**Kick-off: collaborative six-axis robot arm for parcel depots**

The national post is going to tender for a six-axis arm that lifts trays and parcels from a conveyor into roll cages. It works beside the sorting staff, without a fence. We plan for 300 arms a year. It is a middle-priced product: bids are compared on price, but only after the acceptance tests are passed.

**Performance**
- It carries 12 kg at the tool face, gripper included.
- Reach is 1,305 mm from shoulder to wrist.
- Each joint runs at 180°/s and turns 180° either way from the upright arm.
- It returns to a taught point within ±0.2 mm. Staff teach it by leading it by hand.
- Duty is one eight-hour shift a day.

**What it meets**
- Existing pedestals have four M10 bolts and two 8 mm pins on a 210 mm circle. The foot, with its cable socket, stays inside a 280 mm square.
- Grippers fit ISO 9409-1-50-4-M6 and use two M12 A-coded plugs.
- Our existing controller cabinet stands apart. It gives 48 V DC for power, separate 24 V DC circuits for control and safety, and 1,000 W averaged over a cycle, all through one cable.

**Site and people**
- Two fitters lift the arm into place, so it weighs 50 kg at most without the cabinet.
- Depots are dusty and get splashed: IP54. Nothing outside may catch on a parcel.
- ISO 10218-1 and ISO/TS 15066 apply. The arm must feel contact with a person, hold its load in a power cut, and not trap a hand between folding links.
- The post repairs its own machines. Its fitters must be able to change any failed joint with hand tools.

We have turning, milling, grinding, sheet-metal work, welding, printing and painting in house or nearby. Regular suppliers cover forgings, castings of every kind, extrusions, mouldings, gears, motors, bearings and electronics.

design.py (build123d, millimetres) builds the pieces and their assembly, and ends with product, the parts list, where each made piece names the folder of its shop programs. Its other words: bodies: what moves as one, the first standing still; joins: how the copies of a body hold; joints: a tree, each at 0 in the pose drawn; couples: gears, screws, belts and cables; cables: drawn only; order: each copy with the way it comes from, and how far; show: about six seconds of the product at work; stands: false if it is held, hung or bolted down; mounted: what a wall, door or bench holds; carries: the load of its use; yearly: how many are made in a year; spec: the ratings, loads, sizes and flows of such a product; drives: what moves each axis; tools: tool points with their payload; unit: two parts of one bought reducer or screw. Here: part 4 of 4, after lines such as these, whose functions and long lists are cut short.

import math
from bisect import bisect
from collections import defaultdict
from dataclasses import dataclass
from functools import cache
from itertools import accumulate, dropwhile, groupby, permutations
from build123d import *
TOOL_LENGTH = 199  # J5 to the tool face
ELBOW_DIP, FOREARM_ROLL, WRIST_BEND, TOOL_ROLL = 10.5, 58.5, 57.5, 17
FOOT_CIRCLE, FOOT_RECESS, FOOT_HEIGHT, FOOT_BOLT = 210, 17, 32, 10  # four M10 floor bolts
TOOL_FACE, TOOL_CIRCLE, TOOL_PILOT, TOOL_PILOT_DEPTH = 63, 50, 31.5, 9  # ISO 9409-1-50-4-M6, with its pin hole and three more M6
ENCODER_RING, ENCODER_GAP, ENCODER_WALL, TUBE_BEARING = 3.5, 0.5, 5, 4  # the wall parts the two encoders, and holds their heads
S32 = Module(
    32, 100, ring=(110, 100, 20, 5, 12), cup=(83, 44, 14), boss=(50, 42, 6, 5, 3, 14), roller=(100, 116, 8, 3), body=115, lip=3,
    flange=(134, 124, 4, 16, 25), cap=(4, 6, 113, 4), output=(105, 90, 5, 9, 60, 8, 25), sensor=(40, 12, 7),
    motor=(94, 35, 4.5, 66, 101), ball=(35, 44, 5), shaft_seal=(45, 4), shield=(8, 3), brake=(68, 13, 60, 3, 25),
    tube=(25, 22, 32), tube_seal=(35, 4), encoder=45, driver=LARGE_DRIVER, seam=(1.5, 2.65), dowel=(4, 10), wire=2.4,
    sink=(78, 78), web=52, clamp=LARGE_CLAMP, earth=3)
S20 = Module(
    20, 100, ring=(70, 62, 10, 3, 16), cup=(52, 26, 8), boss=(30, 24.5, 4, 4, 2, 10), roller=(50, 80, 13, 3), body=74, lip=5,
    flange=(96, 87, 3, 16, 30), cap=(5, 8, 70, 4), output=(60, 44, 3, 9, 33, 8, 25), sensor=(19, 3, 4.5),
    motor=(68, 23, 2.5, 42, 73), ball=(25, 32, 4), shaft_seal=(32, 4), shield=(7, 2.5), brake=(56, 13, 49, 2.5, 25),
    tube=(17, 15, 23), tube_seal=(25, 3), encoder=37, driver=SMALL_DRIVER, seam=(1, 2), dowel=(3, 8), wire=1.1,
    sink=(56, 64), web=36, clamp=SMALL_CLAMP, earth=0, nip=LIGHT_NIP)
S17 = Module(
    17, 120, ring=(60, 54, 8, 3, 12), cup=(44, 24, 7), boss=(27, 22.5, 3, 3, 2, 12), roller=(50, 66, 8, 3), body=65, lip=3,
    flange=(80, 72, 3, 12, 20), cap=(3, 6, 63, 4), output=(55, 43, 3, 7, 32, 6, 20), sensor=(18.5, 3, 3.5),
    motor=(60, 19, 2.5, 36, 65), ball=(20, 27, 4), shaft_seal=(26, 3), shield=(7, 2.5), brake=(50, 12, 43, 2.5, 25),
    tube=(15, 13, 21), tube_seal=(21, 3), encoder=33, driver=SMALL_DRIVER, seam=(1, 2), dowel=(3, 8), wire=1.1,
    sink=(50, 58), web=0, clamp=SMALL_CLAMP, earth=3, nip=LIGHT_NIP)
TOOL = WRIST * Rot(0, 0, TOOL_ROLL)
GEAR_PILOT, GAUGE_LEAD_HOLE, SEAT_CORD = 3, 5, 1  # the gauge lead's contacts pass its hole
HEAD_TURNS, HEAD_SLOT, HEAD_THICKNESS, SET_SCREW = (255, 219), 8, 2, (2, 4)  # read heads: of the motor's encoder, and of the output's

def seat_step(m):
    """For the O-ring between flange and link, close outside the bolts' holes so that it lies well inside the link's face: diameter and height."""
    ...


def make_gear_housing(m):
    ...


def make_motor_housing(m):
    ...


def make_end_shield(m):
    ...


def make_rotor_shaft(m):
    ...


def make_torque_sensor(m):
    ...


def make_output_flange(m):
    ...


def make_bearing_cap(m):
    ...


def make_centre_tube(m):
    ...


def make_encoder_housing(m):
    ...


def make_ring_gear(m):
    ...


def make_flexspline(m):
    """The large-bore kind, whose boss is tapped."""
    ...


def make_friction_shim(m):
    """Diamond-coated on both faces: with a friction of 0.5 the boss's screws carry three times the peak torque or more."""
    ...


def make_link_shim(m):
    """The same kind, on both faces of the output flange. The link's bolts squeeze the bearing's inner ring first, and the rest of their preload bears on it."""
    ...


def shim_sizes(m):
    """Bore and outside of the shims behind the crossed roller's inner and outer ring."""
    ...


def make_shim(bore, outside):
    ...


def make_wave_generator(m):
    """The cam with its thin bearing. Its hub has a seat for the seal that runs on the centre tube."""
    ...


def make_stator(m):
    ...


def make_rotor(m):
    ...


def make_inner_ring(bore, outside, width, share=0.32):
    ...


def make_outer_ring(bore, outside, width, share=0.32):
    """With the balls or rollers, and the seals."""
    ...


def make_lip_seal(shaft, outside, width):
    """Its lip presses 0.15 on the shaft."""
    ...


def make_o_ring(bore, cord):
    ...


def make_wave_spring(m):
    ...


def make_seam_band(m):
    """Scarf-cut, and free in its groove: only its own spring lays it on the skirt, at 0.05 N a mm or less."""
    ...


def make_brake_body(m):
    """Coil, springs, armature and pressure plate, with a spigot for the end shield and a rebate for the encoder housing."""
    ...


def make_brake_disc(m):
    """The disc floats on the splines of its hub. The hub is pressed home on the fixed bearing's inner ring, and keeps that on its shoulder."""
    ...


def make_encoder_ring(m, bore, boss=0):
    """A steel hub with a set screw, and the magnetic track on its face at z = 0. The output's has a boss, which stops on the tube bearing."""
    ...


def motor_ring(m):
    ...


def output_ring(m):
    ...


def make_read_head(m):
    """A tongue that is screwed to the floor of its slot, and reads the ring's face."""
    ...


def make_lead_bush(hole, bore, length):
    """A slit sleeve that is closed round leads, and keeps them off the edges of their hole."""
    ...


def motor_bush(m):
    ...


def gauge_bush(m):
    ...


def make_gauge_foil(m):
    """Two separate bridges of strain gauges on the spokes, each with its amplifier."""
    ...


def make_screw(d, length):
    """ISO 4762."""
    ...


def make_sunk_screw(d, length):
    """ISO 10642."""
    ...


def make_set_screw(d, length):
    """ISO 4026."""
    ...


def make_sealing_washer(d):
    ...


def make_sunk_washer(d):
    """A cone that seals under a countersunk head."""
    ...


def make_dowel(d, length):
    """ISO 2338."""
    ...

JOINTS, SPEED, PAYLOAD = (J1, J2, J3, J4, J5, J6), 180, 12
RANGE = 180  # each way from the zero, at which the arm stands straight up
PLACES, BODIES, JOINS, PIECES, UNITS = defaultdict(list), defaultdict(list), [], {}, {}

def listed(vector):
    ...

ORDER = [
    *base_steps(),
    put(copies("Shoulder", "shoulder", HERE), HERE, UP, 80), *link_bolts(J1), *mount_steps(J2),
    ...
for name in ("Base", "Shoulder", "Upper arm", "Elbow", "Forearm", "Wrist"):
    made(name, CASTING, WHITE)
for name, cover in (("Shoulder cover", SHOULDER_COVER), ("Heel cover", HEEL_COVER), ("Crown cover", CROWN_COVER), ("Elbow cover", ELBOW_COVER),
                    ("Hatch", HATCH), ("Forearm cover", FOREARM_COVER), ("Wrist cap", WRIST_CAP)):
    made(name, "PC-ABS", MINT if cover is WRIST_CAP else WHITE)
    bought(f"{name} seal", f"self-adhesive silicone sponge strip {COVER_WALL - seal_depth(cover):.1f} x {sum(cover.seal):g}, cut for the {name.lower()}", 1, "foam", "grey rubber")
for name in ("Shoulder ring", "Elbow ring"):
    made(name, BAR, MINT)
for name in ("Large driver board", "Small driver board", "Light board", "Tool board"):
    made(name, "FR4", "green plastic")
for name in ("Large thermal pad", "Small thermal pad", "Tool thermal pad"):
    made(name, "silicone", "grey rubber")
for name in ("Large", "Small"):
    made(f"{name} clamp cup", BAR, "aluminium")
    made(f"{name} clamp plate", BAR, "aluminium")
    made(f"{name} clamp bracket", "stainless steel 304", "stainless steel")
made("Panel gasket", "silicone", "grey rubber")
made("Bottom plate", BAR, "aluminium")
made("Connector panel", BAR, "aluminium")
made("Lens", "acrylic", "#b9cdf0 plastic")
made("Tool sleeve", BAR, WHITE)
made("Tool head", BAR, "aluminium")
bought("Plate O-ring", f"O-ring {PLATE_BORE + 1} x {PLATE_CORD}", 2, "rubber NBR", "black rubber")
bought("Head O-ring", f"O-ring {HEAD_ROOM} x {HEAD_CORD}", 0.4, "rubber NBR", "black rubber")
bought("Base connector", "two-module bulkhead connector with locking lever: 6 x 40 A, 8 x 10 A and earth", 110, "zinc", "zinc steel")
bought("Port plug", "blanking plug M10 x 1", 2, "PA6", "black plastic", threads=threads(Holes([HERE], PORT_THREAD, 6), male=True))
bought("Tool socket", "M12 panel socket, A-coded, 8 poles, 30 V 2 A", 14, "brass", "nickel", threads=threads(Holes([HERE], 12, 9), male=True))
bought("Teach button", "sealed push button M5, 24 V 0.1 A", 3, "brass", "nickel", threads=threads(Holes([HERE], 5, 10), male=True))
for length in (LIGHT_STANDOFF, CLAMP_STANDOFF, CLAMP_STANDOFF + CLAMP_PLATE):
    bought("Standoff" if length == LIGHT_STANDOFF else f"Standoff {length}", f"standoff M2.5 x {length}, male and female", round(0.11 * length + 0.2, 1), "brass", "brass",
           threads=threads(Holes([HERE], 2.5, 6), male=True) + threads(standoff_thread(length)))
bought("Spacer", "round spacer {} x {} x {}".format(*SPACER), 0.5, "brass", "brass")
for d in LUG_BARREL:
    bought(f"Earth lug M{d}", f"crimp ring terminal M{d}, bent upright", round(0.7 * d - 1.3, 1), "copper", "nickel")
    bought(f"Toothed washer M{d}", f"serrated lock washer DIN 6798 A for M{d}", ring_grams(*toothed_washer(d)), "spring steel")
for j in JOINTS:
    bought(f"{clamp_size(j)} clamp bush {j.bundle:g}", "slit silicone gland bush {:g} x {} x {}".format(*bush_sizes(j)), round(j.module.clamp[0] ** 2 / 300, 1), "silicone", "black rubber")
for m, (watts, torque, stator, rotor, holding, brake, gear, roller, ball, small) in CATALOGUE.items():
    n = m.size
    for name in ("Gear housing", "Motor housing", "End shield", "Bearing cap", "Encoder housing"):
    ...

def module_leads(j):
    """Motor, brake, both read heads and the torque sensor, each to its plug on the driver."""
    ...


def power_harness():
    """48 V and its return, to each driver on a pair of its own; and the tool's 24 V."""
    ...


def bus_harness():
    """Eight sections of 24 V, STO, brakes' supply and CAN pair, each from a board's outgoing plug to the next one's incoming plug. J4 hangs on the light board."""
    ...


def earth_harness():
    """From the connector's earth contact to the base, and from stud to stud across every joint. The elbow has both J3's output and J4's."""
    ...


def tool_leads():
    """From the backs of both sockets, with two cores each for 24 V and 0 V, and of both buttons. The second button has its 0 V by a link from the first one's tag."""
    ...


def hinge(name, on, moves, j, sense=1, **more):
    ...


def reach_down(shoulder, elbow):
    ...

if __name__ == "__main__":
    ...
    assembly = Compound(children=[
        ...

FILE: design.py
        *[place * make_inner_ring(*S32.tube[::2], TUBE_BEARING) for place in PLACES["Tube bearing 32 inner ring"]],  # Tube bearing 32 inner ring
        *[place * make_outer_ring(*S32.tube[::2], TUBE_BEARING) for place in PLACES["Tube bearing 32 outer ring"]],  # Tube bearing 32 outer ring
        *[place * make_rotor_shaft(S20) for place in PLACES["Rotor shaft 20"]],  # Rotor shaft 20
        *[place * make_rotor(S20) for place in PLACES["Rotor 20"]],  # Rotor 20
        *[place * make_inner_ring(*S20.ball) for place in PLACES["Rotor bearing 20 inner ring"]],  # Rotor bearing 20 inner ring
        *[place * make_outer_ring(*S20.ball) for place in PLACES["Rotor bearing 20 outer ring"]],  # Rotor bearing 20 outer ring
        *[place * make_motor_housing(S20) for place in PLACES["Motor housing 20"]],  # Motor housing 20
        *[place * make_stator(S20) for place in PLACES["Stator 20"]],  # Stator 20
        *[place * make_lip_seal(S20.ball[0], *S20.shaft_seal) for place in PLACES["Shaft seal 20"]],  # Shaft seal 20
        *[place * make_brake_disc(S20) for place in PLACES["Brake disc 20"]],  # Brake disc 20
        *[place * make_encoder_ring(*motor_ring(S20)) for place in PLACES["Motor encoder ring 20"]],  # Motor encoder ring 20
        *[place * make_end_shield(S20) for place in PLACES["End shield 20"]],  # End shield 20
        *[place * make_lead_bush(*motor_bush(S20)) for place in PLACES["Motor lead bush 20"]],  # Motor lead bush 20
        *[place * make_wave_generator(S20) for place in PLACES["Wave generator 20"]],  # Wave generator 20
        *[place * make_lip_seal(S20.tube[0], *S20.tube_seal) for place in PLACES["Tube seal 20"]],  # Tube seal 20
        *[place * make_flexspline(S20) for place in PLACES["Flexspline 20"]],  # Flexspline 20
        *[place * make_wave_spring(S20) for place in PLACES["Wave spring 20"]],  # Wave spring 20
        *[place * make_brake_body(S20) for place in PLACES["Brake 20"]],  # Brake 20
        *[place * make_ring_gear(S20) for place in PLACES["Ring gear 20"]],  # Ring gear 20
        *[place * make_gear_housing(S20) for place in PLACES["Gear housing 20"]],  # Gear housing 20
        *[place * make_friction_shim(S20) for place in PLACES["Friction shim 20"]],  # Friction shim 20
        *[place * make_link_shim(S20) for place in PLACES["Link shim 20"]],  # Link shim 20
        *[place * make_shim(*shim_sizes(S20)[0]) for place in PLACES["Inner shim 20"]],  # Inner shim 20
        *[place * make_shim(*shim_sizes(S20)[1]) for place in PLACES["Outer shim 20"]],  # Outer shim 20
        *[place * make_torque_sensor(S20) for place in PLACES["Torque sensor 20"]],  # Torque sensor 20
        *[place * make_gauge_foil(S20) for place in PLACES["Gauge foil 20"]],  # Gauge foil 20
        *[place * make_inner_ring(*S20.roller[:3], 0.5) for place in PLACES["Crossed roller 20 inner ring"]],  # Crossed roller 20 inner ring
        *[place * make_outer_ring(*S20.roller[:3], 0.5) for place in PLACES["Crossed roller 20 outer ring"]],  # Crossed roller 20 outer ring
        *[place * make_output_flange(S20) for place in PLACES["Output flange 20"]],  # Output flange 20
        *[place * make_centre_tube(S20) for place in PLACES["Centre tube 20"]],  # Centre tube 20
        *[place * make_lead_bush(*gauge_bush(S20)) for place in PLACES["Gauge lead bush 20"]],  # Gauge lead bush 20
        *[place * make_bearing_cap(S20) for place in PLACES["Bearing cap 20"]],  # Bearing cap 20
        *[place * make_lip_seal(S20.output[0], *S20.cap[2:]) for place in PLACES["Output seal 20"]],  # Output seal 20
        *[place * make_seam_band(S20) for place in PLACES["Seam band 20"]],  # Seam band 20
        *[place * make_o_ring(seat_step(S20)[0], SEAT_CORD) for place in PLACES["Seat O-ring 20"]],  # Seat O-ring 20
        *[place * make_encoder_ring(*output_ring(S20)) for place in PLACES["Output encoder ring 20"]],  # Output encoder ring 20
        *[place * make_encoder_housing(S20) for place in PLACES["Encoder housing 20"]],  # Encoder housing 20
        *[place * make_read_head(S20) for place in PLACES["Read head 20"]],  # Read head 20
        *[place * make_inner_ring(*S20.tube[::2], TUBE_BEARING) for place in PLACES["Tube bearing 20 inner ring"]],  # Tube bearing 20 inner ring
        *[place * make_outer_ring(*S20.tube[::2], TUBE_BEARING) for place in PLACES["Tube bearing 20 outer ring"]],  # Tube bearing 20 outer ring
        *[place * make_rotor_shaft(S17) for place in PLACES["Rotor shaft 17"]],  # Rotor shaft 17
        *[place * make_rotor(S17) for place in PLACES["Rotor 17"]],  # Rotor 17
        *[place * make_inner_ring(*S17.ball) for place in PLACES["Rotor bearing 17 inner ring"]],  # Rotor bearing 17 inner ring
        *[place * make_outer_ring(*S17.ball) for place in PLACES["Rotor bearing 17 outer ring"]],  # Rotor bearing 17 outer ring
        *[place * make_motor_housing(S17) for place in PLACES["Motor housing 17"]],  # Motor housing 17
        *[place * make_stator(S17) for place in PLACES["Stator 17"]],  # Stator 17
        *[place * make_lip_seal(S17.ball[0], *S17.shaft_seal) for place in PLACES["Shaft seal 17"]],  # Shaft seal 17
        *[place * make_brake_disc(S17) for place in PLACES["Brake disc 17"]],  # Brake disc 17
        *[place * make_encoder_ring(*motor_ring(S17)) for place in PLACES["Motor encoder ring 17"]],  # Motor encoder ring 17
        *[place * make_end_shield(S17) for place in PLACES["End shield 17"]],  # End shield 17
        *[place * make_lead_bush(*motor_bush(S17)) for place in PLACES["Motor lead bush 17"]],  # Motor lead bush 17
        *[place * make_wave_generator(S17) for place in PLACES["Wave generator 17"]],  # Wave generator 17
        *[place * make_lip_seal(S17.tube[0], *S17.tube_seal) for place in PLACES["Tube seal 17"]],  # Tube seal 17
        *[place * make_flexspline(S17) for place in PLACES["Flexspline 17"]],  # Flexspline 17
        *[place * make_wave_spring(S17) for place in PLACES["Wave spring 17"]],  # Wave spring 17
        *[place * make_brake_body(S17) for place in PLACES["Brake 17"]],  # Brake 17
        *[place * make_ring_gear(S17) for place in PLACES["Ring gear 17"]],  # Ring gear 17
        *[place * make_gear_housing(S17) for place in PLACES["Gear housing 17"]],  # Gear housing 17
        *[place * make_friction_shim(S17) for place in PLACES["Friction shim 17"]],  # Friction shim 17
        *[place * make_link_shim(S17) for place in PLACES["Link shim 17"]],  # Link shim 17
        *[place * make_shim(*shim_sizes(S17)[0]) for place in PLACES["Inner shim 17"]],  # Inner shim 17
        *[place * make_shim(*shim_sizes(S17)[1]) for place in PLACES["Outer shim 17"]],  # Outer shim 17
        *[place * make_torque_sensor(S17) for place in PLACES["Torque sensor 17"]],  # Torque sensor 17
        *[place * make_gauge_foil(S17) for place in PLACES["Gauge foil 17"]],  # Gauge foil 17
        *[place * make_inner_ring(*S17.roller[:3], 0.5) for place in PLACES["Crossed roller 17 inner ring"]],  # Crossed roller 17 inner ring
        *[place * make_outer_ring(*S17.roller[:3], 0.5) for place in PLACES["Crossed roller 17 outer ring"]],  # Crossed roller 17 outer ring
        *[place * make_output_flange(S17) for place in PLACES["Output flange 17"]],  # Output flange 17
        *[place * make_centre_tube(S17) for place in PLACES["Centre tube 17"]],  # Centre tube 17
        *[place * make_lead_bush(*gauge_bush(S17)) for place in PLACES["Gauge lead bush 17"]],  # Gauge lead bush 17
        *[place * make_bearing_cap(S17) for place in PLACES["Bearing cap 17"]],  # Bearing cap 17
        *[place * make_lip_seal(S17.output[0], *S17.cap[2:]) for place in PLACES["Output seal 17"]],  # Output seal 17
        *[place * make_seam_band(S17) for place in PLACES["Seam band 17"]],  # Seam band 17
        *[place * make_o_ring(seat_step(S17)[0], SEAT_CORD) for place in PLACES["Seat O-ring 17"]],  # Seat O-ring 17
        *[place * make_encoder_ring(*output_ring(S17)) for place in PLACES["Output encoder ring 17"]],  # Output encoder ring 17
        *[place * make_encoder_housing(S17) for place in PLACES["Encoder housing 17"]],  # Encoder housing 17
        *[place * make_read_head(S17) for place in PLACES["Read head 17"]],  # Read head 17
        *[place * make_inner_ring(*S17.tube[::2], TUBE_BEARING) for place in PLACES["Tube bearing 17 inner ring"]],  # Tube bearing 17 inner ring
        *[place * make_outer_ring(*S17.tube[::2], TUBE_BEARING) for place in PLACES["Tube bearing 17 outer ring"]],  # Tube bearing 17 outer ring
        *[place * make_sunk_screw(2.5, 6) for place in PLACES["Countersunk screw M2.5x6"]],  # Countersunk screw M2.5x6
        *[place * make_sunk_screw(2.5, 8) for place in PLACES["Countersunk screw M2.5x8 A2"]],  # Countersunk screw M2.5x8 A2
        *[place * make_sunk_screw(3, 8) for place in PLACES["Countersunk screw M3x8"]],  # Countersunk screw M3x8
        *[place * make_sunk_screw(3, 20) for place in PLACES["Countersunk screw M3x20 A2"]],  # Countersunk screw M3x20 A2
        *[place * make_sunk_screw(4, 12) for place in PLACES["Countersunk screw M4x12"]],  # Countersunk screw M4x12
        *[place * make_sunk_washer(2.5) for place in PLACES["Countersunk sealing washer M2.5"]],  # Countersunk sealing washer M2.5
        *[place * make_sunk_washer(3) for place in PLACES["Countersunk sealing washer M3"]],  # Countersunk sealing washer M3
        *[place * make_dowel(3, 8) for place in PLACES["Dowel 3x8"]],  # Dowel 3x8
        *[place * make_dowel(4, 10) for place in PLACES["Dowel 4x10"]],  # Dowel 4x10
        *[place * make_dowel(5, 12) for place in PLACES["Dowel 5x12"]],  # Dowel 5x12
        *[place * make_sealing_washer(3) for place in PLACES["Flat sealing washer M3"]],  # Flat sealing washer M3
        *[place * make_sealing_washer(4) for place in PLACES["Flat sealing washer M4"]],  # Flat sealing washer M4
        *[place * make_screw(2.5, 6) for place in PLACES["Screw M2.5x6"]],  # Screw M2.5x6
        *[place * make_screw(2.5, 8) for place in PLACES["Screw M2.5x8"]],  # Screw M2.5x8
        *[place * make_screw(2.5, 12) for place in PLACES["Screw M2.5x12"]],  # Screw M2.5x12
        *[place * make_screw(2.5, 25) for place in PLACES["Screw M2.5x25"]],  # Screw M2.5x25
        *[place * make_screw(3, 6) for place in PLACES["Screw M3x6"]],  # Screw M3x6
        *[place * make_screw(3, 6) for place in PLACES["Screw M3x6 A2"]],  # Screw M3x6 A2
        *[place * make_screw(3, 8) for place in PLACES["Screw M3x8"]],  # Screw M3x8
        *[place * make_screw(3, 8) for place in PLACES["Screw M3x8 A2"]],  # Screw M3x8 A2
        *[place * make_screw(3, 12) for place in PLACES["Screw M3x12"]],  # Screw M3x12
        *[place * make_screw(3, 16) for place in PLACES["Screw M3x16"]],  # Screw M3x16
        *[place * make_screw(3, 16) for place in PLACES["Screw M3x16 A2"]],  # Screw M3x16 A2
        *[place * make_screw(3, 20) for place in PLACES["Screw M3x20"]],  # Screw M3x20
        *[place * make_screw(3, 25) for place in PLACES["Screw M3x25"]],  # Screw M3x25
        *[place * make_screw(3, 30) for place in PLACES["Screw M3x30"]],  # Screw M3x30
        *[place * make_screw(4, 8) for place in PLACES["Screw M4x8"]],  # Screw M4x8
        *[place * make_screw(4, 12) for place in PLACES["Screw M4x12"]],  # Screw M4x12
        *[place * make_screw(4, 12) for place in PLACES["Screw M4x12 A2"]],  # Screw M4x12 A2
        *[place * make_screw(4, 25) for place in PLACES["Screw M4x25"]],  # Screw M4x25
        *[place * make_screw(4, 30) for place in PLACES["Screw M4x30"]],  # Screw M4x30
        *[place * make_screw(5, 12) for place in PLACES["Screw M5x12"]],  # Screw M5x12
        *[place * make_screw(5, 25) for place in PLACES["Screw M5x25"]],  # Screw M5x25
        *[place * make_screw(5, 30) for place in PLACES["Screw M5x30"]],  # Screw M5x30
        *[place * make_screw(6, 16) for place in PLACES["Screw M6x16"]],  # Screw M6x16
        *[place * make_screw(6, 35) for place in PLACES["Screw M6x35"]],  # Screw M6x35
        *[place * make_screw(6, 40) for place in PLACES["Screw M6x40"]],  # Screw M6x40
        *[place * make_set_screw(*SET_SCREW) for place in PLACES["Set screw M2x4"]],  # Set screw M2x4
    ])

product = {
    "name": "Six-axis collaborative arm, 12 kg",
    "yearly": 300,
    "pieces": PIECES,
    "bodies": dict(BODIES),
    "joins": JOINS,
    # The controller keeps the links off each other and off the floor.
    "joints": [hinge(j.name, *((j.output, j.stator, j, -1) if j.reverse else (j.stator, j.output, j)), range=[-RANGE - j.angle, RANGE - j.angle]) for j in JOINTS]
    + [hinge(j.rotor, j.stator, j.rotor, j) for j in JOINTS],
    "couples": [{"follows": j.rotor, "drive": j.name, "ratio": -j.module.ratio, "between": UNITS[j]["gear"], "unit": True} for j in JOINTS],
    "drives": [{"joint": j.name, "by": UNITS[j]["motor"], "rated": j.rated, "peak": j.peak, "speed": SPEED, "brake": True} for j in JOINTS],
    "tools": [{"on": "Tool head-1", "at": listed((TOOL * Pos(0, 0, TOOL_LENGTH)).position), "payload_kg": PAYLOAD}],
    "carries": [{"on": ["Tool head-1"], "newtons": round(9.81 * PAYLOAD)}],
    # Rails, all from the controller by the base connector, with one 0 V.
    #   48 V for the bridges, in three circuits with a contactor, precharge and braking chopper (51 V); each is fused at 30 A, on 4 mm2 and XT60:
    #     J1; J2; J3 with the wrist. Rated torque at full speed takes 28 A at J1 or J2 and 15 A at J3; peak torque, which the controller
    #     allows up to 2 m/s at the tool, takes 26 A and the copper loss, for under a second.
    #     J3's driver fuses the wrist's pair (15 A, 1.5 mm2, XT30), and the light board the pairs to J4, J5 and J6 (6.3 A each in holders, 0.5 mm2).
    #   24 V, fused at 3 A, which a stop leaves on (orange): each board's two 3.3 V, so encoders, torque sensors and bus; the light; and the tool,
    #     on a pair of its own from the light board, by an electronic fuse of 2 A that resets itself.
    #   STO, 24 V, fused at 0.5 A (yellow): the only source of the gate drivers' 12 V.
    #   Brakes, 24 V, fused at 3 A (blue): the only source of the coils, 2.6 A in all for 0.2 s, then 16 W; each driver has a fuse of 1 A and two switches for its own.
    #   The light board guards the wrist's logic and brakes with resetting fuses of 1 A. Violet and white are the CAN FD pair, with 120 ohms at the tool board and in the controller.
    #   Earth (green and yellow), which the controller joins to 0 V: from the connector's earth contact to a stud in the base, and from stud to stud across every joint,
    #     as thick as the 48 V wires that it runs with.
    # The stop button makes a stop of category 1: the drives brake the arm, and after 0.5 s the safety relay opens the contactors, STO and the brakes' supply,
    # whatever the firmware does. A power cut or a fault that either channel finds drops the brakes at once.
    # The pendant's release button feeds the brakes' supply alone, and the chosen joint can then be moved by hand; the controller's battery backs both for that.
    # A section is drawn through its tube with the plug's housing off, clamped at both ends of it, and tied under the next cover; the ties aren't drawn
    # Each driver serves its own joint, by two channels:
    #   motor: three phase wires from its bridge (A rms, rated and peak: J1, J2 25 and 52, J3 13 and 31, by MR60; J4 3.6 and 7.6, J5, J6 3.3 and 5, by Micro-Fit)
    #   brake: a two-core lead, with a switch of one channel in each core; 24 V to let it off (J1, J2 0.67 A; J3 0.5 A; J4 to J6 0.25 A), half of that to hold it off
    #   encoders: a lead from each read head into one plug, each with its own channel's 3.3 V and SPI
    #   torque sensor: a six-core lead back through the centre tube, with 3.3 V, 0 V and an analogue input for each of its two bridges
    # J4's driver also dims the light (green). The tool board serves both sockets and reads both teach buttons.
    "cables": [*power_harness(), *bus_harness(), *earth_harness(), *(lead for j in JOINTS for lead in module_leads(j)), *tool_leads()],
    "order": ORDER,
    "show": [
        {"move": {"J1": 35, **reach_down(-39, 5), "J4": -FOREARM_ROLL, "J6": 45}, "seconds": 1.1},
        {"move": reach_down(-47, -3), "seconds": 0.6},
        {"move": reach_down(-30, 14), "seconds": 0.7},
        {"move": {"J1": -75, **reach_down(-30, -3), "J6": -145}, "seconds": 1.6},
        {"move": reach_down(-42, -18), "seconds": 0.7},
        {"move": reach_down(-30, -3), "seconds": 0.5},
        {"move": {"J1": 0, "J2": 0, "J3": 0, "J4": 0, "J5": 0, "J6": 0}, "seconds": 1.3}],
    "stands": False,
    "mounted": ["Base-1"],
    # The arm's 47 kg and IP54 are without the controller.
    "spec": {"grams": 47000, "volts": 48, "watts": 1000, "ip": 54, "mates": [["Tool head-1", f"PCD {TOOL_CIRCLE}"], ["Base-1", f"PCD {FOOT_CIRCLE}"]]},
}
